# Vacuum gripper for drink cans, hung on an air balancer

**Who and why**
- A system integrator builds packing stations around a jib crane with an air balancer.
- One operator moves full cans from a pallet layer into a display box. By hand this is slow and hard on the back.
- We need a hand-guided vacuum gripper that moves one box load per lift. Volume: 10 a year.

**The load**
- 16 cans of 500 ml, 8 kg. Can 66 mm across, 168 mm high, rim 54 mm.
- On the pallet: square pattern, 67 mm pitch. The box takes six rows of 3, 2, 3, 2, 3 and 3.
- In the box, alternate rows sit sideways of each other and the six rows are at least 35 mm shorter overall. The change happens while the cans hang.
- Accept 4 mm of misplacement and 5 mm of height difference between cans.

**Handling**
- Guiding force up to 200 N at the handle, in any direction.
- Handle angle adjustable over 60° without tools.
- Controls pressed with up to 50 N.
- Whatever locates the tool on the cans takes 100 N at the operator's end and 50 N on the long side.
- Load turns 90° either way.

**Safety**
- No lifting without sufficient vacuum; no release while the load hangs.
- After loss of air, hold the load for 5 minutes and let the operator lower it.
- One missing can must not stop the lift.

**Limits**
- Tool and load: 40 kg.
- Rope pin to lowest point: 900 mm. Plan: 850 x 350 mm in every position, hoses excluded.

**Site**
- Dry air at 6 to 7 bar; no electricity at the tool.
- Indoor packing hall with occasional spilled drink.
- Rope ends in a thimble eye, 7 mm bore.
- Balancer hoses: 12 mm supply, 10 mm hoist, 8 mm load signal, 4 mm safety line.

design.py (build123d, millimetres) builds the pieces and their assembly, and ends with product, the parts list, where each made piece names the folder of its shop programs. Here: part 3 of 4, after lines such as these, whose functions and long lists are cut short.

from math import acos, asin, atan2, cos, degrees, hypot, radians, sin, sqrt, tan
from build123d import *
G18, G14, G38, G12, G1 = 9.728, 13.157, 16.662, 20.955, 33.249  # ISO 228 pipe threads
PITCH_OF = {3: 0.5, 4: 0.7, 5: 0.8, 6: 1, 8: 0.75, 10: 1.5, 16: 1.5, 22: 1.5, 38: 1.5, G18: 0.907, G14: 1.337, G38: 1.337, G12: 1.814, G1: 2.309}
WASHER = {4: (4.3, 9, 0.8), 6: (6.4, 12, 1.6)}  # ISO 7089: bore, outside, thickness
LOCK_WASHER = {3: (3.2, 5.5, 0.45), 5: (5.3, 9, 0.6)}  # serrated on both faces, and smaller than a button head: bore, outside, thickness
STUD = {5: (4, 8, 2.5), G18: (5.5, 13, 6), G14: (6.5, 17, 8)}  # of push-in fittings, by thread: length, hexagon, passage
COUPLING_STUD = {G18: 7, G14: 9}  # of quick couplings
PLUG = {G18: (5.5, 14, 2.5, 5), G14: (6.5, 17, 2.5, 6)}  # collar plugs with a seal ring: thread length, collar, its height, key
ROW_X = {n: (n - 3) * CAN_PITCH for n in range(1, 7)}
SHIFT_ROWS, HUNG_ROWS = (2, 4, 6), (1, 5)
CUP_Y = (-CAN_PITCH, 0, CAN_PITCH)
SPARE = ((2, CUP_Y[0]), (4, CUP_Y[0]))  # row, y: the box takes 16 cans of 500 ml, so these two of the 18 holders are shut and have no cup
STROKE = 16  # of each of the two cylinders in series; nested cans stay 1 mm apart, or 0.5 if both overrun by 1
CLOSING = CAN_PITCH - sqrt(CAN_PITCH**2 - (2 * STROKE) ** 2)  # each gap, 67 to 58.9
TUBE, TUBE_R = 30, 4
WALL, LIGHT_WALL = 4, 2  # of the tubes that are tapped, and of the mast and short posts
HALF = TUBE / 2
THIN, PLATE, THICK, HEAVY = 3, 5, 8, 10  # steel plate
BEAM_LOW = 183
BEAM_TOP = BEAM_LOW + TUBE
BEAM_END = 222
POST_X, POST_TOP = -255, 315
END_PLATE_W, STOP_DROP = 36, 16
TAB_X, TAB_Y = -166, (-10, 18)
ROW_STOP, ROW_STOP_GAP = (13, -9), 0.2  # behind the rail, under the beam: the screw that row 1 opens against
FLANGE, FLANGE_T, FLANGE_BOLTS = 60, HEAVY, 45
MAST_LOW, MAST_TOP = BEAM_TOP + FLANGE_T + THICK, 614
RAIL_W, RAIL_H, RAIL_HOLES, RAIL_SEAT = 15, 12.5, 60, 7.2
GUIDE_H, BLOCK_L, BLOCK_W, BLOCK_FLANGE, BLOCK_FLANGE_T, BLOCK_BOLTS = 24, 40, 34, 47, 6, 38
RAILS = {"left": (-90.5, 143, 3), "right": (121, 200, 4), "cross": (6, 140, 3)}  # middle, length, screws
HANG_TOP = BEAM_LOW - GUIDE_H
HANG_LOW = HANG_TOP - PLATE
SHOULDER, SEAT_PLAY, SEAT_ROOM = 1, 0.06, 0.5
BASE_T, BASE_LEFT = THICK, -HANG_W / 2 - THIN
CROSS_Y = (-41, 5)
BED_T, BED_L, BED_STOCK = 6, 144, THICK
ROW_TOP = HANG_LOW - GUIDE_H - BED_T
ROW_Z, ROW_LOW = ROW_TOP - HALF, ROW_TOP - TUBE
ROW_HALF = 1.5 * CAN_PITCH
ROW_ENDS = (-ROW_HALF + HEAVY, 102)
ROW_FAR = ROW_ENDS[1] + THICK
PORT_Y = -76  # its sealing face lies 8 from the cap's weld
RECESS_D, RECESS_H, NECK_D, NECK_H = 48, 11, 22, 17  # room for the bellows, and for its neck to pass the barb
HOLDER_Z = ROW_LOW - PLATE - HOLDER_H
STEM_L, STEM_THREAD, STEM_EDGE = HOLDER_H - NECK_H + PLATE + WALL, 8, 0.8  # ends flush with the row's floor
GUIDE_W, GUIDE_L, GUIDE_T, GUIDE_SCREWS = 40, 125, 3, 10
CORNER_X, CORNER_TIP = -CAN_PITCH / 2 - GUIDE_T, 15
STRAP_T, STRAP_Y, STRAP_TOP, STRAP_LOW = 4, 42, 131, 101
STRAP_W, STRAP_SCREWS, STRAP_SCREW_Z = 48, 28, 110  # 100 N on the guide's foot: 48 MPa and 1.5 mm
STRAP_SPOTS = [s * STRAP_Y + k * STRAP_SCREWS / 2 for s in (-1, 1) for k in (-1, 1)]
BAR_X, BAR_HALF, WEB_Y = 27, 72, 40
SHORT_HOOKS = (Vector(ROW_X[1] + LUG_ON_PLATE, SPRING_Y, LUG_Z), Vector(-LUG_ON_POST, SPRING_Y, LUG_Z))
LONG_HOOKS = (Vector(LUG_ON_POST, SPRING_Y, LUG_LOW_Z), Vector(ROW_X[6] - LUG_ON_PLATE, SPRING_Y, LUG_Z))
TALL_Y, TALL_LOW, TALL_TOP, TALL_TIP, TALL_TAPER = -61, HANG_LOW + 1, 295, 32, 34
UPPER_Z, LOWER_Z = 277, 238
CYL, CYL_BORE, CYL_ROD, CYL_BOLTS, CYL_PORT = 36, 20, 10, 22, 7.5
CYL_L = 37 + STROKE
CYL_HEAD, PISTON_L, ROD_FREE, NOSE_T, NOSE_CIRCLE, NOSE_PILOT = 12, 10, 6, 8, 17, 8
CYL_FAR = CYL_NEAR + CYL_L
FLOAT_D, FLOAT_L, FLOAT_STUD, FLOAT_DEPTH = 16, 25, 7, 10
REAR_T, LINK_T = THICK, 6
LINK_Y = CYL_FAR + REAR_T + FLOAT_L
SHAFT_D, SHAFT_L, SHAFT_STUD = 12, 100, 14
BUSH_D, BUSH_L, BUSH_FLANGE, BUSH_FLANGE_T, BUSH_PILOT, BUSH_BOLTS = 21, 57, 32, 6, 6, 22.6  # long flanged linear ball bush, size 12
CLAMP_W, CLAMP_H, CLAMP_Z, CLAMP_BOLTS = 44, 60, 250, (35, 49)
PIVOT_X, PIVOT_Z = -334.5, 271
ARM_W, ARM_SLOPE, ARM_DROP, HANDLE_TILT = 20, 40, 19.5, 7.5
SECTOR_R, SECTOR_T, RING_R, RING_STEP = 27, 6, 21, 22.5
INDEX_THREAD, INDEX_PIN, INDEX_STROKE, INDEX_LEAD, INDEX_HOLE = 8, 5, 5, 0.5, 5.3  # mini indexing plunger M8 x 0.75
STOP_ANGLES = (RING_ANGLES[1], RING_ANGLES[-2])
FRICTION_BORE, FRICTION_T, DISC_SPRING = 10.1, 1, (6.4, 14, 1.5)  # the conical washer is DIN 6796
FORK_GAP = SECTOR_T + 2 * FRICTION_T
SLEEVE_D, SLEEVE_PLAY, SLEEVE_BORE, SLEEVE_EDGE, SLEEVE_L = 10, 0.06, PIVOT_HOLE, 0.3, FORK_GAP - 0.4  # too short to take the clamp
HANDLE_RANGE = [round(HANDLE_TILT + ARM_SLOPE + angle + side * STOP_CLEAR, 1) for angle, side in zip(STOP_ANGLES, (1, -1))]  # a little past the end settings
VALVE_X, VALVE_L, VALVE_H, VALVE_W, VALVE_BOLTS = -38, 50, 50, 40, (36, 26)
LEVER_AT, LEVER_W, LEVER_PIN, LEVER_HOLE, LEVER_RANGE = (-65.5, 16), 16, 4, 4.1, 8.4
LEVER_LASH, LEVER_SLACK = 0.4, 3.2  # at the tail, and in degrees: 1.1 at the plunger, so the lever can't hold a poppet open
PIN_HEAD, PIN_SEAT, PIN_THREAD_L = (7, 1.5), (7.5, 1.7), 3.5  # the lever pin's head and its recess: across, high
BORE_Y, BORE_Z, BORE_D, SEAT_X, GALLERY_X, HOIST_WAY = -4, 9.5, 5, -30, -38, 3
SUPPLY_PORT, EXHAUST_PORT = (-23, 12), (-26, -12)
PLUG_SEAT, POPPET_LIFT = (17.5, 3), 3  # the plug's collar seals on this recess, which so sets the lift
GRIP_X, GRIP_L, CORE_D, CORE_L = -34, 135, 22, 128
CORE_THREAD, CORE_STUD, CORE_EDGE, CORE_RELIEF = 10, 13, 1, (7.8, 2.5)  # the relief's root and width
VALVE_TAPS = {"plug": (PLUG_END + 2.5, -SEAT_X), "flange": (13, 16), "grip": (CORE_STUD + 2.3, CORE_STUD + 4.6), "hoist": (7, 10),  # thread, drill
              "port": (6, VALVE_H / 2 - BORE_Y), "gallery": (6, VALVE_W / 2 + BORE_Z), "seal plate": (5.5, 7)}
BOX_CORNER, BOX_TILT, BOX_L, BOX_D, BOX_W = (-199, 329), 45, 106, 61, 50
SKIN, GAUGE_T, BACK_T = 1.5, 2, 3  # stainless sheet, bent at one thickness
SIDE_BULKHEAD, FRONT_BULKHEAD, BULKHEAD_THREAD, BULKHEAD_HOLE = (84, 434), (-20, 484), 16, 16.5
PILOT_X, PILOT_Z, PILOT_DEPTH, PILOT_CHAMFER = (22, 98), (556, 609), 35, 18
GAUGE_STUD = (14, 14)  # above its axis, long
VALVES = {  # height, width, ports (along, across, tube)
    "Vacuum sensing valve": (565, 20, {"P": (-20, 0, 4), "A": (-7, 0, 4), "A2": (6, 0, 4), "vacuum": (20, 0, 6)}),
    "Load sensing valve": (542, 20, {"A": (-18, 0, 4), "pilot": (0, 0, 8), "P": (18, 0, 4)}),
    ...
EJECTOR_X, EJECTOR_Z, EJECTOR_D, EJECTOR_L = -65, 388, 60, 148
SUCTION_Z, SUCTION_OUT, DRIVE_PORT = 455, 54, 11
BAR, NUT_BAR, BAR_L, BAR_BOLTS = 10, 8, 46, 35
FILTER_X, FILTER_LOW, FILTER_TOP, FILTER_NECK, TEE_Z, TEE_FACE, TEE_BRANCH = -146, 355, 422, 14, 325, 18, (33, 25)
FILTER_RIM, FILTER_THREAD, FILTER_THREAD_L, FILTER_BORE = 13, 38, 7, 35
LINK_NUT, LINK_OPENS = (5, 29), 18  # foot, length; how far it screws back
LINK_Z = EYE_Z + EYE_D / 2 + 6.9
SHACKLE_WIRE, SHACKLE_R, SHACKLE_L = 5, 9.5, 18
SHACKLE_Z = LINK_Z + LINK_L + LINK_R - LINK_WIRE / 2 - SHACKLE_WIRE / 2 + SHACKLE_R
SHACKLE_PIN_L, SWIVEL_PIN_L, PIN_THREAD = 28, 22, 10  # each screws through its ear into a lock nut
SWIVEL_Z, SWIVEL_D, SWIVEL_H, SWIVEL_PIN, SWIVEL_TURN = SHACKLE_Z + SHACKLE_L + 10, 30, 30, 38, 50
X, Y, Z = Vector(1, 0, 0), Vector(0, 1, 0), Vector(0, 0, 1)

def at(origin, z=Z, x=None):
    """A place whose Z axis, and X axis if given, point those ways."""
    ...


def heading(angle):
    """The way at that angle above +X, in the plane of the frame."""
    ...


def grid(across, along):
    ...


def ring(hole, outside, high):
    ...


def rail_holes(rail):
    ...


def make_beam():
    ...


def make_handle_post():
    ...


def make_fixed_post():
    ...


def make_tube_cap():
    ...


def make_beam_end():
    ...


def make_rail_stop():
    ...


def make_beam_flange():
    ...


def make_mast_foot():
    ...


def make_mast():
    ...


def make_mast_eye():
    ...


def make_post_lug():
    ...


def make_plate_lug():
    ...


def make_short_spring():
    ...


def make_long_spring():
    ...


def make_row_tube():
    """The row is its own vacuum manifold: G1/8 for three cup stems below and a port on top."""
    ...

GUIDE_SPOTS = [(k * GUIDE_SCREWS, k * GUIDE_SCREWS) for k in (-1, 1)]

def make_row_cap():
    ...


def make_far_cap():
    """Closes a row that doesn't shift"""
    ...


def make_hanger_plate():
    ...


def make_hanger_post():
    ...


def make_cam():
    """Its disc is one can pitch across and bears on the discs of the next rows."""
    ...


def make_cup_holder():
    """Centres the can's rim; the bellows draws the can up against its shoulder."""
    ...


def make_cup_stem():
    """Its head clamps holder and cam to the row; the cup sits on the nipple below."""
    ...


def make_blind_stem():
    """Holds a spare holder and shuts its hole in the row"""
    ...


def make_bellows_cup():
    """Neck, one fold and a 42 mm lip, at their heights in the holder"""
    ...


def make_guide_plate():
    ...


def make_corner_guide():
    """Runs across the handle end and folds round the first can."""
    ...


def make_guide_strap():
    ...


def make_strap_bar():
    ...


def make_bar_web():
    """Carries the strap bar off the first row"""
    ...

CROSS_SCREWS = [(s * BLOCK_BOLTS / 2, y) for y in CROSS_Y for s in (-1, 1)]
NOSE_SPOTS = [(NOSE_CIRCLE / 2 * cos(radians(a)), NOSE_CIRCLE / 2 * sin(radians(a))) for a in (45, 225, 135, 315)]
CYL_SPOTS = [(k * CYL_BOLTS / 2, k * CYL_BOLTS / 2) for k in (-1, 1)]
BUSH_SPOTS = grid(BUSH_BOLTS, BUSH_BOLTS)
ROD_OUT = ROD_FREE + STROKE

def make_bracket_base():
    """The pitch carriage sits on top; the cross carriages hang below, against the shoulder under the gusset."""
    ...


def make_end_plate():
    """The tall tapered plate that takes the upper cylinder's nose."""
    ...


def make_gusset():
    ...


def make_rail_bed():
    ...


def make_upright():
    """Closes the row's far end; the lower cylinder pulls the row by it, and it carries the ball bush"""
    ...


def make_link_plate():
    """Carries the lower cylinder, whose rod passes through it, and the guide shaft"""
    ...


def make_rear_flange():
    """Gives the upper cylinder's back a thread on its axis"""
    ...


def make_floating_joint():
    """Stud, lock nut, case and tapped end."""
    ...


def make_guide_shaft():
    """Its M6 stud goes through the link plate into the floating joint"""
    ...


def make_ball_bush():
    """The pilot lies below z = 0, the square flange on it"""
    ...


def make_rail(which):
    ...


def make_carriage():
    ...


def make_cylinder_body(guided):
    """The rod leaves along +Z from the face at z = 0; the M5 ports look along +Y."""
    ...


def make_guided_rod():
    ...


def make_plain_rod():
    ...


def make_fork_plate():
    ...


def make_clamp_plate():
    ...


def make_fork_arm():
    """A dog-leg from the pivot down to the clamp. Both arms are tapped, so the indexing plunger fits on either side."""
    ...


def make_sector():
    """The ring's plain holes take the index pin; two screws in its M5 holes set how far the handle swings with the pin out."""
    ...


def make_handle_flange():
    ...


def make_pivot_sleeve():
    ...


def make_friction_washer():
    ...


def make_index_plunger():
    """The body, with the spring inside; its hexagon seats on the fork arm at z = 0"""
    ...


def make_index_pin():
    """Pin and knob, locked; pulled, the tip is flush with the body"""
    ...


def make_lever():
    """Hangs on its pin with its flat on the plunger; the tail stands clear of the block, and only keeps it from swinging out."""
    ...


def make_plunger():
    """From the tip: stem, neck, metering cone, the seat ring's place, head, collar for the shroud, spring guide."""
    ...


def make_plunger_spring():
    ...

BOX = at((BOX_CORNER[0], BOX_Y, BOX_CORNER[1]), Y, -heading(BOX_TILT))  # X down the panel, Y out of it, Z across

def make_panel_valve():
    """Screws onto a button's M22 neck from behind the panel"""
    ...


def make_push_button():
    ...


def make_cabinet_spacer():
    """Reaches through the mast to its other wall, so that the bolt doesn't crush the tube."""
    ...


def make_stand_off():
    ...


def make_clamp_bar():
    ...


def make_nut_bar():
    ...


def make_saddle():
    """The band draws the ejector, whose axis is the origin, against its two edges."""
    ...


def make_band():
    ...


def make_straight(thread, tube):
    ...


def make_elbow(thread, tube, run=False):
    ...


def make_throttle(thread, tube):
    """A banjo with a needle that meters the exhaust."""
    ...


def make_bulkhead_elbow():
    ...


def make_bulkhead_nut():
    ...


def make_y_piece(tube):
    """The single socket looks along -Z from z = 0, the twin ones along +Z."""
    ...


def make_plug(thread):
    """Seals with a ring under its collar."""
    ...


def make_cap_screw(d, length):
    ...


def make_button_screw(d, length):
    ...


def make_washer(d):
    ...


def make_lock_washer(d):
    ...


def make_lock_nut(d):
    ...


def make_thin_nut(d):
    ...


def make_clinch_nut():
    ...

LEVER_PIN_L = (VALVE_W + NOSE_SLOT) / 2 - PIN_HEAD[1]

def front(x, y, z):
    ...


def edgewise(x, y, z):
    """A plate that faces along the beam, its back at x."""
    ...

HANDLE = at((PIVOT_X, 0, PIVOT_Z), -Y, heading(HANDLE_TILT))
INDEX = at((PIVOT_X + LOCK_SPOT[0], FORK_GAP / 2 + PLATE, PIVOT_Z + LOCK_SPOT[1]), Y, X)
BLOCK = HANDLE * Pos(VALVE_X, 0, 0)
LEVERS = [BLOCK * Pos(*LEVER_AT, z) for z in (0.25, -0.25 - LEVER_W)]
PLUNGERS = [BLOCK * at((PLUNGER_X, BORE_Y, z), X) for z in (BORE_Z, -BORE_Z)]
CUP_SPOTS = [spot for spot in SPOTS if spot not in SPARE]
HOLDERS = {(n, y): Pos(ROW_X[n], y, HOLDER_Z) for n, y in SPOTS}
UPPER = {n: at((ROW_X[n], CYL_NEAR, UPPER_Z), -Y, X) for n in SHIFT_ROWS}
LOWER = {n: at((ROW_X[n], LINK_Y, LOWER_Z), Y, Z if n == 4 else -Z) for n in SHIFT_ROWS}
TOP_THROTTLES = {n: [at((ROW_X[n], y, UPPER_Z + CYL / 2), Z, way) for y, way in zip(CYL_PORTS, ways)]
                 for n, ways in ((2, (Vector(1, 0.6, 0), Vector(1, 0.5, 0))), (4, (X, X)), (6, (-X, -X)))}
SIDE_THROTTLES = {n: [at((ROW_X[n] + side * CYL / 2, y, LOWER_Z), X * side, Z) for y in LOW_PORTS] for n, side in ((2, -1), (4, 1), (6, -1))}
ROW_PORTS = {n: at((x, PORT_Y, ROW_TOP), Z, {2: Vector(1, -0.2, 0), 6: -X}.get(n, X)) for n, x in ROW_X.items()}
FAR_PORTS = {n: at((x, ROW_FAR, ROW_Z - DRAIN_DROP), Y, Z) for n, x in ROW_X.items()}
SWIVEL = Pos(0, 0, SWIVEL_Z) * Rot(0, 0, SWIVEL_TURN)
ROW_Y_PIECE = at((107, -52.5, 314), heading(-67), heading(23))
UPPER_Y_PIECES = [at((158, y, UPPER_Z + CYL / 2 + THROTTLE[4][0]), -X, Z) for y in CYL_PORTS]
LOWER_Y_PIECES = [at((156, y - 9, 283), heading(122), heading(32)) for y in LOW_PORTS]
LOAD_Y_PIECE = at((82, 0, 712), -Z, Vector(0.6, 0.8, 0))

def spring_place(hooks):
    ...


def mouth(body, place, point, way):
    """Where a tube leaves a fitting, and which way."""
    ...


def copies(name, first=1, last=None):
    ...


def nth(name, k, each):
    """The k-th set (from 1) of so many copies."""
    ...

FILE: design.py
def put(names, way=None, travel=60, **more):
    step = {"put": [names] if isinstance(names, str) else names, **more}
    return step if way is None else {**step, "from": list(way), "travel": travel}


def group(name, steps, way, travel):
    return [{"group": name, "steps": steps}, put("@" + name, way, travel)]


def put_copies(steps):
    return [c for s in steps for c in (put_copies(s["steps"]) if "steps" in s else s["put"]) if c[0] != "@"]


def way_of(place, way=Z):
    return mouth("", place, (0, 0, 0), way)[2]


def far_end(n):
    return f"Upright-{n // 2}" if n in SHIFT_ROWS else f"Far cap-{(n + 1) // 2}"


def row_ends(n):
    return [put(f"Row cap-{n}", -Y), put(far_end(n), Y)]


def cam_of(n):
    return f"Slide cam-{n // 2}" if n in SHIFT_ROWS else f"Cam plate-{(n + 1) // 2}"


def row_fittings(n):
    near = f"Row elbow-{n // 2}" if n in SHIFT_ROWS else f"Row fitting-{(n + 1) // 2}"
    far = {1: "Sensing elbow-1", 6: "Sensing elbow-2"}.get(n, f"Row plug-{n - 1}")
    guide = [put(f"Guide plate-{n - 1}", -Y), put(nth("Guide screw", n - 1, 2), -Y, 20)] if n > 1 else []
    cups = [k for k, (row, _) in enumerate(CUP_SPOTS, 1) if row == n]
    stems = [f"Cup stem-{k}" for k in cups] + [f"Blind stem-{k}" for k, (row, _) in enumerate(SPARE, 1) if row == n]
    return [put(cam_of(n), -Z), put(nth("Cup holder", n, 3), -Z), put(stems, -Z, 40), put([f"Bellows cup-{k}" for k in cups], -Z, 30),
            put(near, Z, 12), put(far, Y, 12), *guide]

def hung_row(n):
    k = HUNG_ROWS.index(n) + 1
    steps = [put(f"Row tube-{n}"), *row_ends(n), put(f"Hanger post-{k}", Z), put(f"Hanger plate-{k}", Z)]
    if n == 1:
        steps += [put("Plate lug-1", Y), put(copies("Bar web", 1, 2), X), put("Strap bar-1", X), put("Guide strap-1", -Y, 100), put("Guide strap-2", Y, 100),
                  put(copies("Strap screw", 1, 4), X, 20)]
    steps += row_fittings(n)
    if n == 1:
        steps += [put("Corner guide-1", -X), put(copies("Corner screw", 1, 4), -X, 20), put(copies("Corner nut", 1, 4), X, 7.5)]
    return steps


def shift_row(k):
    return [put(f"Row tube-{2 * k}"), *row_ends(2 * k), put(f"Rail bed-{k}", Z), put(f"Cross rail-{k}", Z), put(nth("Cross rail screw", k, 3), Z, 30)]


def shift_bracket(k):
    return [put(f"Bracket base-{k}"), put(f"End plate-{k}", -Y), put(f"Gusset-{k}", Z), *([put("Plate lug-2", Y)] if k == 3 else []),
            put(nth("Cross carriage", k, 2), -Z), put(nth("Cross carriage screw", k, 4), -Z, 30)]


def upper_stage(k):
    return [put(f"Rear flange-{k}"), put([f"Upper cylinder-{k}", f"Upper rod-{k}"], -Y), put(nth("Rear screw", k, 2), Y, 20), put(f"Floating joint-{k}", Y, 15),
            put(nth("Top throttle", k, 2), Z, 10)]


def lower_stage(k):
    return [put(f"Link plate-{k}"), put([f"Lower cylinder-{k}", f"Lower rod-{k}"], -Y, 80), put(nth("Cylinder screw", k, 2), Y, 20), put(f"Floating joint-{k + 3}", Y, 15),
            put(nth("Side throttle", k, 2), way_of(SIDE_THROTTLES[2 * k][0]), 10)]


def lower_rod(k):
    return [f"Lower rod-{k}", f"Floating joint-{k + 3}"]


def handle_head():
    right, up = heading(HANDLE_TILT), way_of(HANDLE, Y)
    valve = [put("Valve block-1"), put("Pilot elbow-1", Y, 12), put(copies("Stem seal", 1, 2), -right, 30), put("Seal plate-1", -right, 30),
             put(copies("Seal plate screw", 1, 2), -right, 30)]
    for k in (1, 2):
        valve += group(f"poppet {k}", [put(f"Plunger-{k}"), put(f"Seat seal-{k}", -right, 50), put(f"Seal shroud-{k}", -right, 50)], right, 80)
    valve += [put(copies("Plunger spring", 1, 2), right), put(copies("Valve plug", 1, 2), right, 15), put(["Up lever-1", "Down lever-1"], up, 80),
              put("Lever pin-1", -Y), put(["Hoist throttle-1", "Handle elbow-1", "Exhaust needle-1"], up, 15), put("Grip core-1", -up, 20), put("Foam grip-1", -up, 140),
              *group("sector", [put("Handle flange-1"), put("Sector-1", right)], right, 30), put(copies("Flange screw", 1, 4), right, 30)]
    return valve


def assembly_order():
    panel = way_of(BOX, Y)
    steps = [put("Beam-1"), put("Handle post-1", Z), put("Tube cap-1", Z), put("Beam end-1", X), put("Rail stop-1", -Z), put("Beam flange-1", Z),
             put("Fixed post-1", -Z), put(copies("Post lug", 1, 2), Y), put("Row tube-3", -Z), *row_ends(3),
             *group("row stop", [put("Row stop screw-1"), put("Row stop nut-1", -X, 10)], X, 20),
             put(["Left rail-1", *copies("Pitch carriage", 1, 2)], -Z, 30), put(["Right rail-1", *copies("Pitch carriage", 3, 5)], -Z, 30),
             put(copies("Rail screw", 1, 7), -Z, 30, aside={"Pitch carriage-1": [14, 0, 0], "Pitch carriage-2": [8, 0, 0], "Pitch carriage-3": [-8, 0, 0],
                                                           "Pitch carriage-4": [-14, 0, 0], "Pitch carriage-5": [-20, 0, 0]}),
             *row_fittings(3)]
    for n in HUNG_ROWS:
        steps += group(f"row {n}", hung_row(n), -Z, 160)
    for k, n in enumerate(SHIFT_ROWS, 1):
        unit = [*shift_row(k), *group(f"bracket {n}", shift_bracket(k), -Y, 130), *row_fittings(n)]
        steps += group(f"row {n}", unit, -Z, 320)
    steps += [put(copies("Carriage screw", 1, 10), Z, 60)]
    for k, n in enumerate(SHIFT_ROWS, 1):
        drawn_in = {c: [0, 5, 0] for c in put_copies(lower_stage(k)) if c not in lower_rod(k)}
        steps += [*group(f"lower stage {n}", lower_stage(k), Z, 120), put(f"Rod screw-{k}", Y, 20),
                  {"group": f"upper stage {n}", "steps": upper_stage(k)}, put(f"@upper stage {n}", path=[[0, 5, 0], [0, 0, 120]], aside=drawn_in),
                  put(nth("Nose screw", k, 2), -Y, 20), put(f"Guide shaft-{k}", Y, 80), put(f"Ball bush-{k}", Y, 70), put(nth("Bush screw", k, 4), Y, 65)]
    steps += [put(["Short spring-1", "Long spring-1"], Y, 20)]
    mast = [put("Mast-1"), put("Mast foot-1", -Z), put("Tube cap-2", Z), put("Mast eye-1", Z)]
    into_link = put("@mast", turn={"at": [0, 0, LINK_Z], "axis": [1, 0, 0], "angle": -90}, path=[[0, 0, 17], [0, -40, 0]], aside={"Link nut-1": [0, 0, LINK_OPENS]})
    steps += group("mast and link", [put(["Screw link-1", "Link nut-1"]), {"group": "mast", "steps": mast}, into_link], Z, 120)
    steps += [put(copies("Foot washer", 1, 4), Z, 20), put(copies("Foot screw", 1, 4), Z, 30),
              put(copies("Nut bar", 1, 2), X, 20), put(copies("Clamp bar", 1, 2), -X, 20), put(copies("Saddle", 1, 2), -X, 20),
              put(copies("Saddle washer", 1, 4), -X, 30), put(copies("Saddle screw", 1, 4), -X, 70)]
    steps += [put(copies("Cabinet spacer", 1, 2), X, 45)]
    steps += group("valve plate", [put("Cabinet back-1"), put([f"{name}-1" for name in VALVES], X), put(copies("Valve screw", 1, 2 * len(VALVES)), X)], X, 120)
    steps += [put(copies("Cabinet bolt", 1, 2), X, 70), put(copies("Cabinet nut", 1, 2), -X, 20)]
    steps += group("distributor", [put("Distributor-1"), put(["Main elbow-1", *copies("Distributor elbow", 1, 2)], -Y, 12), put("Distributor elbow-3", Z, 12),
                                   put("Stem elbow-1", -Y, 20), put("Distributor tee-1", -Z, 12)], -Y, 80)
    steps += [put(copies("Distributor screw", 1, 2), -X, 40), put(copies("Distributor nut", 1, 2), X, 40)]
    steps += group("lid", [put("Cabinet lid-1"), put(["Supply coupling-1", "Hoist coupling-1", "Signal coupling-1"], Z, 12),
                           put(["Supply fitting-1", "Hoist fitting-1", "Signal fitting-1", "Load gland-1"], -Z, 15), put("Gauge bracket-1", Z),
                           put(copies("Gauge screw", 1, 2), Z, 20), put("Gauge-1", -X), put("Gauge nut-1", X, 15), put("Gauge elbow-1", X, 15)], Z, 80)
    steps += [put(copies("Lid lock washer", 1, 2), -X, 10), put(copies("Lid screw", 1, 2), -X, 20),
              put(copies("Stand-off", 1, 4), -Y, 15), put("Non-return valve-1", X, 60)]
    steps += group("indicator", [put("Indicator box-1"), put("Indicator grommet-1", -Z, 10), put(["Indicator-1", "Indicator lens-1"], -X), put("Indicator nut-1", X, 35)], -Y, 60)
    steps += [put(copies("Indicator screw", 1, 4), -Y, 15)]
    steps += group("cover", [put("Cabinet cover-1"), put("Bulkhead elbow-1", -Y, 20), put("Bulkhead nut-1", Y, 20),
                             put("Bulkhead elbow-2", X, 20), put("Bulkhead nut-2", -X, 20)], X, 120)
    for k, side in enumerate((-Y, Y), 1):
        steps += [put(nth("Cover lock washer", k, 2), side, 10), put(nth("Cover screw", k, 2), side, 15)]
    vacuum = [put("Ejector-1"), put("Silencer-1", Z), put("Drive elbow-1", -Z, 15), put("Filter elbow-1", -X, 20)]
    steps += [*group("vacuum unit", vacuum, -X, 60), put(copies("Band", 1, 2), in_place="threaded"), put(copies("Band screw", 1, 2), Y, 15)]
    # The filter comes apart in place: each piece drops into the room above the beam and leaves to the near side.
    from_below = lambda name, drop: put(name, path=[[0, 0, -drop], [0, -130, 0]])
    steps += [{"group": "filter outlet", "steps": [put("Filter outlet-1"), put("Filter seal-1", -Z, 20)]}, from_below("@filter outlet", 15),
              from_below("Filter bowl-1", 20), from_below("Filter element-1", 60),
              {"group": "filter inlet", "steps": [put("Filter inlet-1"), put("Filter seal-2", Z, 20)]}, from_below("@filter inlet", 20),
              from_below("Filter tee-1", 15), put("Main elbow-2", -Y, 15)]
    # The hinge is bolted up on the bench, so the friction washers are shut in before the handle is carried to the post.
    hinge = [put("Pivot sleeve-1", -Y, 15), put("Friction washer-1", -Y, 10), put("Friction washer-2", Y, 10),
             *group("fork", [put("Fork plate-1"), put(copies("Fork arm", 1, 2), -X)], X, 80), put("Pivot washer-1", -Y, 10), put("Pivot bolt-1", -Y, 40),
             put("Disc spring-1", Y, 25), put("Pivot nut-1", Y, 25), put(copies("Stop screw", 1, 2), -Y, 20)]
    steps += [*group("handle", handle_head() + hinge, -X, 30), put("Clamp plate-1", X, 20), put(copies("Clamp screw", 1, 4), -X, 47),
              put(["Index plunger-1", "Index pin-1"], Y, 25)]
    box = [put("Box shell-1"), put("Tab nut-1", -heading(BOX_TILT), 10), put("Tab nut-2", heading(BOX_TILT), 10),
           *group("box arm", [put("Box clamp-1"), put("Box arm-1", Y), put(copies("Box screw", 1, 2), -Y, 35), put(copies("Box spacer", 1, 2), Y, 30)], -Y, 20),
           put(copies("Box nut", 1, 2), Y, 12),
           put(["Selector-1", "Grip button-1", "Release button-1"], panel, 20), put(copies("Panel valve", 1, 3), -panel, 70), put("Supply plug-1", -panel, 50),
           *group("box back", [put("Box back-1"), put("Grommet-1", -panel, 15)], -panel, 70),
           put("Back lock washer-1", heading(BOX_TILT), 10), put("Back screw-1", heading(BOX_TILT), 15),
           put("Back lock washer-2", -heading(BOX_TILT), 10), put("Back screw-2", -heading(BOX_TILT), 15)]
    steps += [*group("button box", box, Y, 60), put("Top clamp-1", -Y, 20), put(copies("Top clamp screw", 1, 4), -Y, 50)]
    across = way_of(SWIVEL, X)
    steps += [put(copies("Y piece", 1, 4), Y, 150), put("Large Y piece-1", -Y, 80), put("Large Y piece-2", Z, 100), put("Test plug-1", -Z, 18),
              put("Shackle-1", path=[[0, 0, -30], [40, 0, 0]]), put(["Swivel spindle-1", "Swivel housing-1"], Z, 40), put("Shackle pin-1", -X, 35),
              put("Pin nut-1", X, 10), put("Rope end-1", Z, 30), put("Swivel pin-1", -across, 30), put("Pin nut-2", across, 10)]
    return steps


# ================================================================ the parts list
RED, STEEL, STAINLESS, ALUMINIUM = "#e0202a paint", "mild steel S235", "stainless steel 304", "aluminium 6061-T6"
NICKEL = {"material": "brass", "finish": "nickel"}


def made(name, material=STEEL, finish=RED, folder=None, **more):
    return {name: {"folder": folder or name.lower().replace(" ", "_"), "material": material, "finish": finish, **more}}


def bought(name, what, grams=None, *threads, **more):
    return {name: {"bought": what, **({"grams": grams} if grams else {}), **({"threads": list(threads)} if threads else {}), **more}}


def thread(male, d, start, way, length):
    return {"male": male, "d": d, "pitch": PITCH_OF[d], "from": list(Vector(start)), "to": list(Vector(start) + way * length)}


def fitting(name, what, grams, d, length=None, **more):
    return bought(name, what, grams, thread(True, d, (0, 0, 0), -Z, length or STUD[d][0]), **{**NICKEL, **more})


def parts_list():
    guide, black = "size 15 profile rail guide with short flanged ball carriages, wiper seals", {"material": "PBT", "finish": "black plastic"}
    cylinder = f"compact pneumatic cylinder ISO 21287, bore {CYL_BORE}, stroke {STROKE}"
    upper, lower = f"non-rotating {cylinder}", cylinder
    index = f"mini indexing plunger M{INDEX_THREAD} x {PITCH_OF[INDEX_THREAD]} with knob, spring return, hardened pin {INDEX_PIN}, stroke {INDEX_STROKE}"
    swivel, lamp = "load swivel 250 kg with thrust bearing", "pneumatic indicator 22 mm, green"
    body_threads = [thread(False, 5, (x, y, end), way, 11) for end, way in ((0, -Z), (-CYL_L, Z)) for x, y in grid(CYL_BOLTS, CYL_BOLTS)]
    body_threads += [thread(False, 5, (0, CYL / 2, z), -Y, 5) for z in (-CYL_PORT, CYL_PORT - CYL_L)]
    band, link = "worm-drive hose clamp 60 to 80 mm, 12 wide", "screw link 6 mm, long"
    neck, reach = thread(True, 22, (0, 0, 0), -Z, 9), EJECTOR_X - SUCTION_OUT - FILTER_X
    pieces = {}
    for name in ("Beam", "Handle post", "Fixed post", "Tube cap", "Beam end", "Rail stop", "Beam flange", "Post lug", "Plate lug", "Mast", "Mast foot", "Mast eye",
                 "Row cap", "Hanger plate", "Hanger post", "Strap bar", "Bar web", "Bracket base", "End plate", "Gusset", "Rail bed", "Upright",
                 "Far cap", "Fork plate", "Clamp plate", "Fork arm", "Sector", "Handle flange", "Top clamp", "Box clamp", "Box arm"):
        pieces |= made(name)
    for name in ("Guide plate", "Corner guide", "Guide strap", "Box shell", "Box back", "Cabinet back", "Cabinet cover", "Indicator box", "Gauge bracket", "Saddle",
                 "Seal plate"):
        pieces |= made(name, STAINLESS, "stainless steel")
    for name in ("Distributor", "Clamp bar", "Nut bar", "Cabinet spacer"):
        pieces |= made(name, ALUMINIUM, "aluminium")
    for entry in (
        made("Row tube", threads=[thread(False, G18, (0, y, -HALF), Z, WALL) for y in CUP_Y] + [thread(False, G18, (0, PORT_Y, HALF), -Z, WALL)]),
        made("Link plate", ALUMINIUM), made("Rear flange", ALUMINIUM),
        made("Cam plate", ALUMINIUM, "#d8202a anodised aluminium"),
        made("Slide cam", "acetal (POM)", "#d8202a plastic"), made("Cup holder", "acetal (POM)", "black plastic"),
        *(made(name, "brass C360", "brass", threads=[thread(True, G18, (0, 0, STEM_L), -Z, STEM_THREAD)]) for name in ("Cup stem", "Blind stem")),
        made("Short spring", "spring steel", "blackened steel"), made("Long spring", "spring steel", "blackened steel"),
        made("Plunger spring", STAINLESS, "stainless steel"), made("Pivot sleeve", "phosphor bronze", "bronze"), made("Plunger", "brass C360", "brass"),
        made("Seal shroud", "brass C360", "brass"),
        made("Valve block", ALUMINIUM, "#4a4e58 anodised aluminium", threads=[thread(False, CORE_THREAD, (GRIP_X, -VALVE_H / 2, 0), Y, VALVE_TAPS["grip"][0])]),
        made("Up lever", ALUMINIUM, "#1d7a5a anodised aluminium", "lever"), made("Down lever", ALUMINIUM, "#d03040 anodised aluminium", "lever"),
        made("Grip core", "aluminium 7075-T6", "aluminium", threads=[thread(True, CORE_THREAD, (0, 0, CORE_STUD), -Z, CORE_STUD - CORE_RELIEF[1])]), made("Cabinet lid", ALUMINIUM),
        *(bought(f"{which.title()} rail", guide, round(1.25 * RAILS[which][1]), material="steel", finish="steel") for which in RAILS),
        *(bought(name, guide, 120, material="steel", finish="blackened steel") for name in ("Pitch carriage", "Cross carriage")),
        bought("Upper cylinder", upper, 150, *body_threads, material="aluminium", finish="aluminium"),
        bought("Upper rod", upper, 75, *(thread(False, 4, (x, y, ROD_OUT + NOSE_T), -Z, NOSE_T) for x, y in NOSE_SPOTS), material="stainless steel", finish="steel"),
        bought("Lower cylinder", lower, 150, *body_threads, material="aluminium", finish="aluminium"),
        bought("Lower rod", lower, 33, thread(False, 6, (0, 0, ROD_OUT), -Z, 12), material="stainless steel", finish="steel"),
        bought("Floating joint", "self-aligning rod coupler M6, male and female, with lock nut", 23, thread(True, 6, (0, 0, 0), -Z, FLOAT_STUD),
               thread(False, 6, (0, 0, FLOAT_L), -Z, FLOAT_DEPTH), material="steel", finish="zinc steel"),
        bought("Guide shaft", f"hardened and ground linear shaft {SHAFT_D} x {SHAFT_L}, chromed, M6 stud", 90, thread(True, 6, (0, 0, -SHAFT_STUD), Z, SHAFT_STUD - 2),
               material="steel", finish="chrome"),
        bought("Ball bush", f"long flanged linear ball bush with pilot and seals, {SHAFT_D} x {BUSH_D} x {BUSH_L}", 110, material="steel", finish="steel"),
        bought("Bellows cup", "bellows suction cup 42 mm, NBR", 6, material="rubber NBR", finish="black rubber"),
        bought("Lever pin", f"low-head shoulder screw {LEVER_PIN} x {LEVER_PIN_L:g}, M3", 4, thread(True, 3, (0, 0, 0), -Z, PIN_THREAD_L), material="stainless steel", finish="steel"),
        bought("Friction washer", "friction washer 10 x 20 x 1, resin-bonded fabric", 0.3, material="phenolic laminate", finish="brown plastic"),
        bought("Disc spring", "conical spring washer DIN 6796, M6", 1.4, material="spring steel", finish="blackened steel"),
        bought("Index plunger", index, 6, thread(True, INDEX_THREAD, (0, 0, 0), -Z, PLATE), material="steel", finish="blackened steel"),
        bought("Index pin", index, 7, material="hardened steel", finish="blackened steel"),
        *(bought(f"{where} lock washer", f"serrated lock washer M{d}, {LOCK_WASHER[d][0]} x {LOCK_WASHER[d][1]} x {LOCK_WASHER[d][2]}", grams, material="spring steel", finish="zinc steel")
          for where, d, grams in (("Back", 3, 0.05), ("Cover", 3, 0.05), ("Lid", 5, 0.2))),
        bought("Tab nut", "CLINCH M3", material="hardened stainless steel A286", finish="stainless steel"),  # the grade made for 304 sheet
        bought("Box spacer", "spacer sleeve 5.5 x 12 x 15", 4, material="aluminium", finish="aluminium"),
        bought("Foam grip", "foam handle grip for 22 mm tube", 20, material="foam", finish="black rubber"),
        bought("Indicator grommet", "cable grommet 7 mm, NBR", 1, material="rubber NBR", finish="black rubber"),
        bought("Grommet", "cable grommet 20 mm, NBR", 2, material="rubber NBR", finish="black rubber"),
        bought("Ejector", "multistage vacuum ejector with non-return valve, 6 bar, -75 kPa, 300 l/min", 620, thread(False, G1, (0, 0, EJECTOR_L), -Z, 14),
               thread(False, G18, (DRIVE_PORT, 0, 0), Z, 8), thread(False, G12, (-SUCTION_OUT, 0, SUCTION_Z - EJECTOR_Z), X, 14), material="aluminium", finish="black paint"),
        bought("Silencer", "exhaust silencer G1", 130, thread(True, G1, (0, 0, 0), -Z, 12), **black),
        bought("Band", band, 16, material="stainless steel", finish="stainless steel", flexible=True),
        bought("Band screw", band, 10, material="stainless steel", finish="stainless steel"),
        bought("Filter elbow", "male elbow G1/2 to G3/8 with lock nut", 120, thread(True, G12, (reach, 0, 0), X, 11),
               thread(True, G38, (0, 0, FILTER_TOP + FILTER_NECK - SUCTION_Z), -Z, 9), **NICKEL),
        *(bought(f"Filter {end}", f"{end} piece G3/8 of an in-line vacuum filter", 40, thread(False, G38, (0, 0, FILTER_NECK), -Z, 11),
                 thread(True, FILTER_THREAD, (0, 0, -FILTER_RIM), Z, FILTER_THREAD_L), material="aluminium", finish="#1f5fb8 anodised aluminium") for end in ("outlet", "inlet")),
        bought("Filter bowl", "clear bowl of an in-line vacuum filter", 30,
               *(thread(False, FILTER_THREAD, (0, 0, z), way, FILTER_THREAD_L) for z, way in ((FILTER_RIM, -Z), (FILTER_TOP - FILTER_LOW - FILTER_RIM, Z))), material="PC", finish="clear"),
        bought("Filter element", "pleated filter element, 10 micron", 8, material="PP", finish="#e8a040 plastic"),
        bought("Filter tee", "tee G3/8, G1/4 and 6 mm push-in", 115, thread(True, G38, (0, 0, FILTER_LOW - FILTER_NECK - TEE_Z), Z, 9),
               thread(False, G14, (0, -TEE_FACE, 0), Y, 8), **NICKEL),
        *(fitting(name, "push-in elbow G1/8, 8 mm", 32, G18) for name in ("Row elbow", "Distributor elbow", "Drive elbow")),
        fitting("Row fitting", "push-in fitting G1/8, 8 mm", 19, G18), fitting("Main elbow", "push-in elbow G1/4, 10 mm", 65, G14),
        fitting("Hoist fitting", "push-in fitting G1/8, 6 mm", 15, G18), fitting("Sensing elbow", "push-in elbow G1/8, 6 mm", 22, G18),
        fitting("Pilot elbow", "push-in elbow M5, 4 mm", 11, 5), bought("Non-return valve", "in-line non-return valve, 6 mm push-in", 10, **black),
        fitting("Supply fitting", "push-in fitting G1/4, 8 mm", 28, G14), fitting("Signal fitting", "push-in fitting G1/8, 4 mm", 13, G18),
        fitting("Distributor tee", "push-in run tee G1/8, 8 mm", 45, G18), fitting("Handle elbow", "push-in elbow M5, 6 mm", 15, 5),
        *(fitting(name, "banjo flow control M5, 4 mm", 19, 5) for name in ("Top throttle", "Side throttle")),
        fitting("Hoist throttle", "banjo flow control G1/8, 6 mm", 32, G18), fitting("Exhaust needle", "exhaust needle with silencer M5", 14, 5, finish="brass"),
        fitting("Supply coupling", "quick coupling G1/4 with shut-off, 12 mm", 260, G14, COUPLING_STUD[G14], finish="chrome"),
        fitting("Hoist coupling", "quick coupling G1/8 with shut-off in the hose's half, 10 mm", 150, G18, COUPLING_STUD[G18], finish="chrome"),
        fitting("Signal coupling", "quick coupling G1/8, 4 mm", 70, G18, COUPLING_STUD[G18], finish="chrome"),
        fitting("Row plug", "sealing plug G1/8, hexagon socket, with collar and seal ring", 6, G18, PLUG[G18][0]),
        fitting("Valve plug", "sealing plug G1/4, hexagon socket, with collar and seal ring", 11, G14, PLUG[G14][0]),
        bought("Stem elbow", "plug-in elbow, 8 mm", 8, material="PBT", finish="dark grey plastic"),
        bought("Bulkhead elbow", "push-in bulkhead elbow, 8 mm", 16, thread(True, BULKHEAD_THREAD, (0, 0, 0), -Z, 10), **black),
        bought("Bulkhead nut", "lock nut M16 x 1.5", 4, thread(False, BULKHEAD_THREAD, (0, 0, 0), Z, 4), **NICKEL),
        bought("Large Y piece", "push-in Y connector, 8 mm", 16, **black), bought("Y piece", "push-in Y connector, 4 mm", 6, **black),
        *(bought(name, f"blanking plug for {tube} mm push-in", tube / 4, material="PA6", finish="#f05a28 plastic") for name, tube in (("Test plug", 8), ("Supply plug", 4))),
        bought("Gauge", "vacuum gauge 40 mm, 0 to -100 kPa, G1/8 and an M3 stud at the back", 70, thread(True, G18, (0, 0, 0), -Z, 10),
               thread(True, 3, (GAUGE_STUD[0], 0, 0), -Z, GAUGE_STUD[1]), material="ABS", finish="black plastic"),
        bought("Gauge elbow", "female push-in elbow G1/8, 6 mm", 24, thread(False, G18, (0, 0, 0), Z, 9.5), **NICKEL),
        bought("Indicator", lamp, 28, thread(True, 22, (0, 0, 0), -Z, 22), **black), bought("Indicator lens", lamp, 3, material="PC", finish="#1c4a2c plastic"),
        bought("Indicator nut", "ring nut M22 x 1.5", 2, thread(False, 22, (0, 0, 0), Z, 4), **black),
        bought("Stand-off", "hexagon stand-off M3 x 35, male and female", 7, thread(True, 3, (0, 0, 0), -Z, 6), thread(False, 3, (0, 0, PILOT_DEPTH), -Z, 8), **NICKEL),
        bought("Selector", "two-position selector head 22 mm with detent", 30, neck, **black),
        bought("Grip button", "push button head 22 mm, spring return", 22, neck, **black),
        bought("Release button", "push button head 22 mm, spring return", 22, neck, **black),
        bought("Panel valve", "3/2 panel valve for 22 mm heads, twin supply ports, 4 mm push-in", 45, thread(False, 22, (0, 0, 0), Z, 9), **black),
        *(bought(name, what, grams, material="aluminium", finish="aluminium") for name, what, grams in (
            ("Vacuum sensing valve", "3/2 vacuum-piloted valve, set to -60 kPa", 120), ("Load sensing valve", "3/2 pressure-piloted valve, normally open, adjustable", 120),
            ("Ejector valve", "3/2 air-piloted valve, 600 l/min", 125), ("Lift enable valve", "3/2 air-piloted valve with OR pilots", 115),
            ("Supply manifold", "push-in manifold, nine ports", 125), ("Grip memory valve", "5/2 bistable air-piloted valve", 115),
            ("Blow-off valve", "2/2 air-piloted valve, normally shut, vacuum-tight, twin pilot ports, 100 l/min", 115), ("Upper stage valve", "5/2 air-piloted valve, twin outlets and pilot", 120),
            ("Lower stage valve", "5/2 air-piloted valve, twin outlets", 120))),
        bought("Screw link", link, 35, material="steel", finish="zinc steel"), bought("Link nut", link, 16, material="steel", finish="zinc steel"),
        bought("Shackle", "D shackle 5 mm", 15, thread(False, 5, (SHACKLE_R - 2.6, 0, SHACKLE_L), X, 5.2), material="stainless steel", finish="stainless steel"),
        *(bought(name, f"screw pin M5 x {length}", 5, thread(True, 5, (0, 0, -length), Z, PIN_THREAD), material="stainless steel", finish="stainless steel")
          for name, length in (("Shackle pin", SHACKLE_PIN_L), ("Swivel pin", SWIVEL_PIN_L))),
        bought("Swivel spindle", swivel, 50, material="steel", finish="black paint"),
        bought("Swivel housing", swivel, 130, thread(False, 5, (4, 0, SWIVEL_PIN), X, 5), material="steel", finish="black paint"),
        bought("Rope end", "coated wire rope 6 mm with thimble eye", 20, material="steel", finish="stainless steel"),
    ):
        pieces |= entry
    for name, size in {
        "Rail screw": "ISO4762 M4x12", "Cross rail screw": "ISO4762 M4x12", "Carriage screw": "ISO4762 M4x10", "Cross carriage screw": "ISO4762 M4x10",
        "Guide screw": "ISO7380 M5x8", "Strap screw": "ISO7380 M5x10", "Nose screw": "ISO7380 M4x12", "Cylinder screw": "ISO4762 M5x14", "Rod screw": "ISO4762 M6x16",
        "Rear screw": "ISO4762 M5x16", "Bush screw": "ISO4762 M4x14", "Row stop screw": "ISO4762 M4x8", "Row stop nut": "ISO4035 M4", "Gauge nut": "ISO4035 M3",
        "Foot screw": "ISO4762 M6x18", "Foot washer": "ISO7089 M6", "Saddle screw": "ISO4762 M4x50", "Saddle washer": "ISO7089 M4", "Cabinet bolt": "ISO4762 M5x50",
        "Cabinet nut": "ISO7040 M5", "Valve screw": "ISO4762 M3x25", "Distributor screw": "ISO4762 M4x30", "Lid screw": "ISO7380 M5x14", "Gauge screw": "ISO7380 M4x12",
        "Cover screw": "ISO7380 M3x6", "Indicator screw": "ISO7380 M3x6", "Clamp screw": "ISO4762 M4x45", "Flange screw": "ISO4017 M5x16", "Stop screw": "ISO4762 M5x6",
        "Pivot bolt": "ISO4762 M6x30", "Pivot washer": "ISO7089 M6", "Pivot nut": "ISO7040 M6", "Filter seal": "ORING 35x1.5",
        "Stem seal": "ORING 5x1.5", "Seat seal": "ORING 4.5x1.5", "Top clamp screw": "ISO7380 M4x40", "Box screw": "ISO7380 M5x30", "Box nut": "ISO7040 M5",
        "Back screw": "ISO7380 M3x6", "Seal plate screw": "ISO7380 M3x6", "Corner screw": "ISO7380 M5x14", "Corner nut": "ISO7040 M5",
        "Distributor nut": "ISO10511 M4", "Pin nut": "ISO4035 M5", "Load gland": "GLAND M16",
    }.items():
        pieces |= bought(name, size, finish="black rubber" if size.startswith("ORING") else "zinc steel")
    return pieces


def moving_bodies(order):
    bodies = {f"row {n}": put_copies(hung_row(n)) for n in HUNG_ROWS}
    for k, n in enumerate(SHIFT_ROWS, 1):
        pair = put_copies(upper_stage(k) + lower_stage(k)) + [f"Guide shaft-{k}"]
        bodies[f"carriage {n}"] = put_copies(shift_bracket(k)) + [f"Upper rod-{k}", *nth("Nose screw", k, 2)]
        bodies[f"cylinders {n}"] = [c for c in pair if c not in (f"Upper rod-{k}", *lower_rod(k))]
        bodies[f"row {n}"] = put_copies(shift_row(k) + row_fittings(n)) + [*lower_rod(k), f"Rod screw-{k}", f"Ball bush-{k}", *nth("Bush screw", k, 4)]
    for k, name in enumerate(("row 1", "carriage 2", "carriage 4", "row 5", "carriage 6"), 1):
        bodies[name] += [f"Pitch carriage-{k}", *nth("Carriage screw", k, 2)]
    bodies["cylinders 6"] += copies("Y piece", 1, 4)
    for k, which in enumerate(("up", "down"), 1):
        bodies[f"{which} lever"] = [f"{which.title()} lever-1"]
        bodies[f"{which} plunger"] = [f"Plunger-{k}", f"Seat seal-{k}", f"Seal shroud-{k}"]
    bodies["index pin"] = ["Index pin-1"]
    bodies |= {"rope": ["Rope end-1"], "swivel housing": ["Swivel pin-1", "Pin nut-2", "Swivel housing-1"], "swivel spindle": ["Swivel spindle-1"]}
    taken = {c for names in bodies.values() for c in names}
    bodies["handle"] = [c for c in put_copies(handle_head()) if c not in taken] + copies("Stop screw", 1, 2)
    taken = {c for names in bodies.values() for c in names}
    return {"rope": bodies.pop("rope"), "frame": [c for c in put_copies(order) if c not in taken], **bodies}


def joins():
    """MAG welds, airtight round the row caps."""
    # Anaerobic compound seals the cup stems and blind stems, holds the seal shrouds, and locks the grip, the indexing plunger and each screw that has no lock nut or lock washer.
    welds = [("Beam-1", c) for c in ("Handle post-1", "Beam end-1", "Rail stop-1", "Beam flange-1", "Fixed post-1")]
    welds += [("Fixed post-1", c) for c in ("Row tube-3", "Post lug-1", "Post lug-2")]
    welds += [("Handle post-1", "Tube cap-1"), ("Mast-1", "Mast foot-1"), ("Mast-1", "Tube cap-2"), ("Tube cap-2", "Mast eye-1"), ("Hanger plate-1", "Plate lug-1"),
              ("Bracket base-3", "Plate lug-2"), ("Handle flange-1", "Sector-1"), ("Box clamp-1", "Box arm-1")]
    welds += [(f"Row tube-{n}", cap) for n in ROW_X for cap in (f"Row cap-{n}", far_end(n))]
    for k in (1, 2):
        welds += [(f"Hanger post-{k}", f"Row tube-{HUNG_ROWS[k - 1]}"), (f"Hanger post-{k}", f"Hanger plate-{k}"), (f"Bar web-{k}", "Row tube-1"),
                  (f"Bar web-{k}", "Strap bar-1"), (f"Fork arm-{k}", "Fork plate-1")]
    for k in (1, 2, 3):
        welds += [(f"Row tube-{2 * k}", f"Rail bed-{k}"), (f"Bracket base-{k}", f"End plate-{k}"),
                  (f"Gusset-{k}", f"End plate-{k}"), (f"Gusset-{k}", f"Bracket base-{k}")]
    return [[*pair, "weld"] for pair in welds] + [
        *([f"Seal shroud-{k}", f"Plunger-{k}", "glue"] for k in (1, 2)), ["Foam grip-1", "Grip core-1", "press"],
        ["Tab nut-1", "Box shell-1", "press"], ["Tab nut-2", "Box shell-1", "press"],
        # A push-in socket holds these stems by its toothed collet
        ["Stem elbow-1", "Distributor elbow-3", "press"], ["Test plug-1", "Large Y piece-2", "press"], ["Supply plug-1", "Panel valve-3", "press"],
        *([f"Band-{k}", c, "clamp"] for k in (1, 2) for c in ("Ejector-1", f"Saddle-{k}")),
        ["Screw link-1", "Mast eye-1", "linked"], ["Screw link-1", "Shackle-1", "linked"]]


def joints():
    slide = lambda name, on, moves, spot, axis, far: {"name": name, "type": "slide", "on": on, "moves": moves, "at": list(spot), "axis": list(axis), "range": [0, round(far, 2)]}
    found = [{"name": "rope pin", "type": "hinge", "on": "rope", "moves": "swivel housing", "at": [0, 0, SWIVEL_Z + SWIVEL_PIN], "axis": list(way_of(SWIVEL, X)), "slack": True},
             # The swivel turns all round; the hoses let the tool turn about 180 degrees each way
             {"name": "swivel", "type": "hinge", "on": "swivel housing", "moves": "swivel spindle", "at": [0, 0, SWIVEL_Z], "axis": list(Z)},
             {"name": "shackle pin", "type": "hinge", "on": "swivel spindle", "moves": "frame", "at": [0, 0, SHACKLE_Z + SHACKLE_L], "axis": list(X), "slack": True}]
    for n in (2, 1, 4, 5, 6):
        found.append(slide(f"pitch {n}", "frame", f"carriage {n}" if n in SHIFT_ROWS else f"row {n}", (ROW_X[n], 0, BEAM_LOW - RAIL_H / 2), X if n < 3 else -X, abs(n - 3) * CLOSING))
    for n in SHIFT_ROWS:
        found += [slide(f"upper shift {n}", f"carriage {n}", f"cylinders {n}", UPPER[n].position, -Y, STROKE),
                  slide(f"lower shift {n}", f"cylinders {n}", f"row {n}", LOWER[n].position, -Y, STROKE)]
    found += [slide("index pin", "frame", "index pin", INDEX.position, Y, INDEX_STROKE),
              {"name": "handle", "type": "hinge", "on": "frame", "moves": "handle", "at": list(HANDLE.position), "axis": list(Y), "range": HANDLE_RANGE,
               "after": {"index pin": INDEX_STROKE}, "holds_by": ["Index pin-1", "Sector-1"]}]
    for which, lever, plunger in zip(("up", "down"), LEVERS, PLUNGERS):
        found += [{"name": f"{which} lever", "type": "hinge", "on": "handle", "moves": f"{which} lever", "at": list(lever.position), "axis": list(-Y),
                   "range": [-LEVER_SLACK, LEVER_RANGE], "holds_by": "hand"},
                  slide(f"{which} poppet", "handle", f"{which} plunger", plunger.position, heading(HANDLE_TILT), POPPET_LIFT)]
    return found


def spring_ends(copy, place, length, first, second):
    return {"copy": copy, "from": [first, list(place.position)], "to": [second, list((place * Pos(0, 0, length)).position)]}


def flows():
    """Through both poppets of the handle, and from a cup through its row."""
    inside = lambda x, z: list((BLOCK * Pos(x, VALVE_H / 2 - 2, z)).position)
    air = lambda start, end, lever: {"of": "air", "bar": 7, "in": inside(*start), "out": inside(*end), "open": {lever: LEVER_RANGE}, "shut": {lever: 0}}
    return [air(SUPPLY_PORT, (GALLERY_X, 0), "up lever"), air((GALLERY_X, 0), EXHAUST_PORT, "down lever"),
            {"of": "air", "in": [ROW_X[3], 0, HOLDER_Z + NECK_H], "out": [ROW_X[3], PORT_Y, ROW_TOP + 5]}]


def shifted(travel):
    return {f"{stage} shift {n}": travel for stage in ("upper", "lower") for n in SHIFT_ROWS}


def handle_set(angle):
    """The knob is pulled, the handle tilted, and the pin let into its hole."""
    return [{"move": {"index pin": INDEX_STROKE}, "seconds": 0.2}, {"move": {"handle": angle}, "seconds": 0.5}, {"move": {"index pin": 0}, "seconds": 0.2}]


if __name__ == "__main__":
    cap, button = make_cap_screw, make_button_screw
    tube_cap, row_tube, row_cap, cam, carriage, plug = make_tube_cap(), make_row_tube(), make_row_cap(), make_cam(), make_carriage(), make_plug(G18)
    holder, cup, stem, guide, strap = make_cup_holder(), make_bellows_cup(), make_cup_stem(), make_guide_plate(), make_guide_strap()
    post_lug, plate_lug, hanger_plate, hanger_post, web = make_post_lug(), make_plate_lug(), make_hanger_plate(), make_hanger_post(), make_bar_web()
    base, end_plate, gusset, bed, upright, link = make_bracket_base(), make_end_plate(), make_gusset(), make_rail_bed(), make_upright(), make_link_plate()
    cross_rail, upper_body, lower_body, upper_rod, plain_rod = make_rail("cross"), make_cylinder_body(True), make_cylinder_body(False), make_guided_rod(), make_plain_rod()
    elbow8, elbow10, straight8, straight6, throttle = make_elbow(G18, 8), make_elbow(G14, 10), make_straight(G18, 8), make_straight(G18, 6), make_throttle(5, 4)
    arm, lever, plunger, plunger_spring, panel_valve, push_button = make_fork_arm(), make_lever(), make_plunger(), make_plunger_spring(), make_panel_valve(), make_push_button()

    spacer, clamp_bar, nut_bar, saddle, band = make_cabinet_spacer(), make_clamp_bar(), make_nut_bar(), make_saddle(), make_band()
    far_cap, blind_stem, rear_flange, floating_joint, shaft, bush = make_far_cap(), make_blind_stem(), make_rear_flange(), make_floating_joint(), make_guide_shaft(), make_ball_bush()
    filter_ends = [at((FILTER_X, 0, z), way, X) for z, way in ((FILTER_TOP, Z), (FILTER_LOW, -Z))]
    bulkhead, bulkhead_nut, stand_off, y_piece, clinch_nut = make_bulkhead_elbow(), make_bulkhead_nut(), make_stand_off(), make_y_piece(4), make_clinch_nut()
    m4x10, m4x12, m5x8, m3x6, washer6, nut5 = cap(4, 10), cap(4, 12), button(5, 8), button(3, 6), make_washer(6), make_lock_nut(5)
    lock3, lock5 = make_lock_washer(3), make_lock_washer(5)
    shift_x, sides = [ROW_X[n] for n in SHIFT_ROWS], (-1, 1)
    foot, fork_y, saddle_x = grid(FLANGE_BOLTS, FLANGE_BOLTS), FORK_GAP / 2 + PLATE, -HALF - BAR - SKIN
    assembly = Compound(children=[
        Pos(0, 0, BEAM_LOW + HALF) * make_beam(),  # Beam-1
        Pos(POST_X, 0, BEAM_LOW + HALF) * make_handle_post(),  # Handle post-1
        Pos(0, 0, ROW_TOP) * make_fixed_post(),  # Fixed post-1
        edgewise(BEAM_END, 0, BEAM_TOP - (TUBE + STOP_DROP) / 2) * make_beam_end(),  # Beam end-1
        edgewise(TAB_X, 0, BEAM_LOW) * make_rail_stop(),  # Rail stop-1
        edgewise(ROW_X[1] - BLOCK_L / 2 - ROW_STOP_GAP - 4, 0, BEAM_LOW) * Pos(*ROW_STOP) * cap(4, 8),  # Row stop screw-1
        edgewise(TAB_X + THIN, 0, BEAM_LOW) * Pos(*ROW_STOP) * make_thin_nut(4),  # Row stop nut-1
        Pos(0, 0, BEAM_TOP) * make_beam_flange(),  # Beam flange-1
        *[Pos(hook - Z * (THIN / 2)) * post_lug for hook in (SHORT_HOOKS[1], LONG_HOOKS[0])],  # Post lug
        *[Pos(hook - Z * (THIN / 2)) * plate_lug for hook in (SHORT_HOOKS[0], LONG_HOOKS[1])],  # Plate lug
        spring_place(SHORT_HOOKS) * make_short_spring(),  # Short spring-1
        spring_place(LONG_HOOKS) * make_long_spring(),  # Long spring-1
        Pos(0, 0, MAST_LOW) * make_mast(),  # Mast-1
        Pos(0, 0, MAST_LOW - THICK) * make_mast_foot(),  # Mast foot-1
        front(0, THICK / 2, MAST_TOP + THIN) * make_mast_eye(),  # Mast eye-1
        *[Pos(x, y, MAST_LOW) * washer6 for x, y in foot],  # Foot washer
        *[Pos(x, y, MAST_LOW + WASHER[6][2]) * cap(6, 18) for x, y in foot],  # Foot screw
        at((RAILS["left"][0], 0, BEAM_LOW), -Z, X) * make_rail("left"),  # Left rail-1
        at((RAILS["right"][0], 0, BEAM_LOW), -Z, X) * make_rail("right"),  # Right rail-1
        *[at((x, 0, BEAM_LOW - RAIL_SEAT), -Z) * m4x12 for x in rail_holes("left") + rail_holes("right")],  # Rail screw
        *[at((x, 0, BEAM_LOW), -Z, X) * carriage for n, x in ROW_X.items() if n != 3],  # Pitch carriage
        *[Pos(x, s * BLOCK_BOLTS / 2, HANG_TOP + BLOCK_FLANGE_T) * m4x10 for n, x in ROW_X.items() if n != 3 for s in sides],  # Carriage screw
        *[Pos(x, 0, ROW_Z) * row_tube for x in ROW_X.values()],  # Row tube
        *[front(x, ROW_ENDS[0], ROW_Z) * row_cap for x in ROW_X.values()],  # Row cap
        *[front(ROW_X[n], ROW_FAR, ROW_Z) * far_cap for n in (1, 3, 5)],  # Far cap
        Pos(POST_X, 0, POST_TOP) * tube_cap,  # Tube cap-1
        Pos(0, 0, MAST_TOP) * tube_cap,  # Tube cap-2
        *[Pos(ROW_X[n], 0, ROW_TOP) * hanger_post for n in HUNG_ROWS],  # Hanger post
        *[Pos(ROW_X[n], 0, HANG_LOW) * hanger_plate for n in HUNG_ROWS],  # Hanger plate
        *[Pos(ROW_X[n], 0, ROW_LOW - PLATE) * cam for n in (1, 3, 5)],  # Cam plate
        *[Pos(x, 0, ROW_LOW - PLATE) * cam for x in shift_x],  # Slide cam
        *[place * holder for place in HOLDERS.values()],  # Cup holder
        *[HOLDERS[spot] * cup for spot in CUP_SPOTS],  # Bellows cup
        *[HOLDERS[spot] * Pos(0, 0, NECK_H) * stem for spot in CUP_SPOTS],  # Cup stem
        *[HOLDERS[spot] * Pos(0, 0, NECK_H) * blind_stem for spot in SPARE],  # Blind stem
        *[ROW_PORTS[n] * straight8 for n in (1, 3, 5)],  # Row fitting
        *[ROW_PORTS[n] * elbow8 for n in SHIFT_ROWS],  # Row elbow
        *[FAR_PORTS[n] * make_elbow(G18, 6) for n in (1, 6)],  # Sensing elbow
        *[FAR_PORTS[n] * plug for n in range(2, 6)],  # Row plug
        *[front(ROW_X[n], -ROW_HALF, GUIDE_L / 2) * guide for n in range(2, 7)],  # Guide plate
        *[front(ROW_X[n] + x, -ROW_HALF - GUIDE_T, ROW_Z + z) * m5x8 for n in range(2, 7) for x, z in GUIDE_SPOTS],  # Guide screw
        Pos(ROW_X[1], 0, 0) * make_corner_guide(),  # Corner guide-1
        *[Pos(ROW_X[1], s * STRAP_Y, 0) * strap for s in sides],  # Guide strap
        *[at((ROW_X[1] + BAR_X + PLATE + STRAP_T, y, STRAP_SCREW_Z), X) * button(5, 10) for y in STRAP_SPOTS],  # Strap screw
        *[at((ROW_X[1] + CORNER_X, y, STRAP_SCREW_Z), -X) * button(5, 14) for y in STRAP_SPOTS],  # Corner screw
        *[at((ROW_X[1] + CORNER_X + GUIDE_T + STRAP_T, y, STRAP_SCREW_Z), X) * nut5 for y in STRAP_SPOTS],  # Corner nut
        edgewise(ROW_X[1] + BAR_X, 0, ROW_Z) * make_strap_bar(),  # Strap bar-1
        *[front(ROW_X[1] + (BAR_X + HALF) / 2, s * WEB_Y + PLATE / 2, ROW_Z) * web for s in sides],  # Bar web
        *[Pos(x, 0, HANG_LOW) * base for x in shift_x],  # Bracket base
        *[front(x, TALL_Y, TALL_LOW) * end_plate for x in shift_x],  # End plate
        *[edgewise(x + BASE_LEFT, TALL_Y - PLATE + 2, HANG_LOW - SHOULDER + BASE_T) * gusset for x in shift_x],  # Gusset
        *[Pos(x, 0, ROW_TOP) * bed for x in shift_x],  # Rail bed
        *[front(x, ROW_FAR, ROW_Z) * upright for x in shift_x],  # Upright
        *[at((x, RAILS["cross"][0], ROW_TOP + BED_T), Z, -Y) * cross_rail for x in shift_x],  # Cross rail
        *[Pos(x, y, ROW_TOP + BED_T + RAIL_SEAT) * m4x12 for x in shift_x for y in rail_holes("cross")],  # Cross rail screw
        *[at((x, y, ROW_TOP + BED_T), Z, -Y) * carriage for x in shift_x for y in CROSS_Y],  # Cross carriage
        *[at((x + dx, y, HANG_LOW - BLOCK_FLANGE_T), -Z) * m4x10 for x in shift_x for dx, y in CROSS_SCREWS],  # Cross carriage screw
        *[place * upper_body for place in UPPER.values()],  # Upper cylinder
        *[place * upper_rod for place in UPPER.values()],  # Upper rod
        *[place * lower_body for place in LOWER.values()],  # Lower cylinder
        *[place * plain_rod for place in LOWER.values()],  # Lower rod
        *[front(x, LINK_Y + LINK_T, LOWER_Z) * link for x in shift_x],  # Link plate
        *[at((x + dx, LINK_Y + LINK_T, LOWER_Z + dz), Y) * cap(5, 14) for x in shift_x for dx, dz in CYL_SPOTS],  # Cylinder screw
        *[front(x, CYL_FAR + REAR_T, UPPER_Z) * rear_flange for x in shift_x],  # Rear flange
        *[at((x + dx, CYL_FAR + REAR_T, UPPER_Z + dz), Y) * cap(5, 16) for x in shift_x for dx, dz in CYL_SPOTS],  # Rear screw
        *[at((x, y, z), Y) * floating_joint for y, z in ((CYL_FAR + REAR_T, UPPER_Z), (LINK_Y + ROD_OUT, LOWER_Z)) for x in shift_x],  # Floating joint
        *[at((x, LINK_Y + LINK_T, UPPER_Z), Y) * shaft for x in shift_x],  # Guide shaft
        *[at((x, ROW_FAR, UPPER_Z), Y, X) * bush for x in shift_x],  # Ball bush
        *[at((x + dx, ROW_FAR + BUSH_FLANGE_T, UPPER_Z + dz), Y) * cap(4, 14) for x in shift_x for dx, dz in BUSH_SPOTS],  # Bush screw
        *[front(x + dx, TALL_Y - PLATE, UPPER_Z + dz) * button(4, 12) for x in shift_x for dx, dz in NOSE_SPOTS[:2]],  # Nose screw
        *[at((x, ROW_FAR, LOWER_Z), Y) * cap(6, 16) for x in shift_x],  # Rod screw
        *[place * throttle for pair in TOP_THROTTLES.values() for place in pair],  # Top throttle
        *[place * throttle for pair in SIDE_THROTTLES.values() for place in pair],  # Side throttle
        *[place * y_piece for place in UPPER_Y_PIECES + LOWER_Y_PIECES],  # Y piece
        *[place * make_y_piece(8) for place in (ROW_Y_PIECE, LOAD_Y_PIECE)],  # Large Y piece
        edgewise(POST_X - HALF - PLATE, 0, CLAMP_Z) * make_fork_plate(),  # Fork plate-1
        edgewise(POST_X + HALF, 0, CLAMP_Z) * make_clamp_plate(),  # Clamp plate-1
        *[at((POST_X - HALF - PLATE, y, CLAMP_Z + z), -X) * cap(4, 45) for y, z in grid(*CLAMP_BOLTS)],  # Clamp screw
        *[front(PIVOT_X, y, PIVOT_Z) * arm for y in (-FORK_GAP / 2, fork_y)],  # Fork arm
        front(PIVOT_X, SLEEVE_L / 2, PIVOT_Z) * make_pivot_sleeve(),  # Pivot sleeve-1
        *[at((PIVOT_X, s * SECTOR_T / 2, PIVOT_Z), Y * s) * make_friction_washer() for s in sides],  # Friction washer
        front(PIVOT_X, -fork_y, PIVOT_Z) * washer6,  # Pivot washer-1
        at((PIVOT_X, fork_y, PIVOT_Z), Y) * ring(*DISC_SPRING),  # Disc spring-1
        front(PIVOT_X, -fork_y - WASHER[6][2], PIVOT_Z) * cap(6, 30),  # Pivot bolt-1
        at((PIVOT_X, fork_y + DISC_SPRING[2], PIVOT_Z), Y) * make_lock_nut(6),  # Pivot nut-1
        INDEX * make_index_plunger(),  # Index plunger-1
        INDEX * make_index_pin(),  # Index pin-1
        HANDLE * Pos(0, 0, -SECTOR_T / 2) * make_sector(),  # Sector-1
        *[HANDLE * Rot(0, 0, angle) * Pos(RING_R, 0, SECTOR_T / 2) * cap(5, 6) for angle in STOP_ANGLES],  # Stop screw
        BLOCK * edgewise(0, 0, 0) * make_handle_flange(),  # Handle flange-1
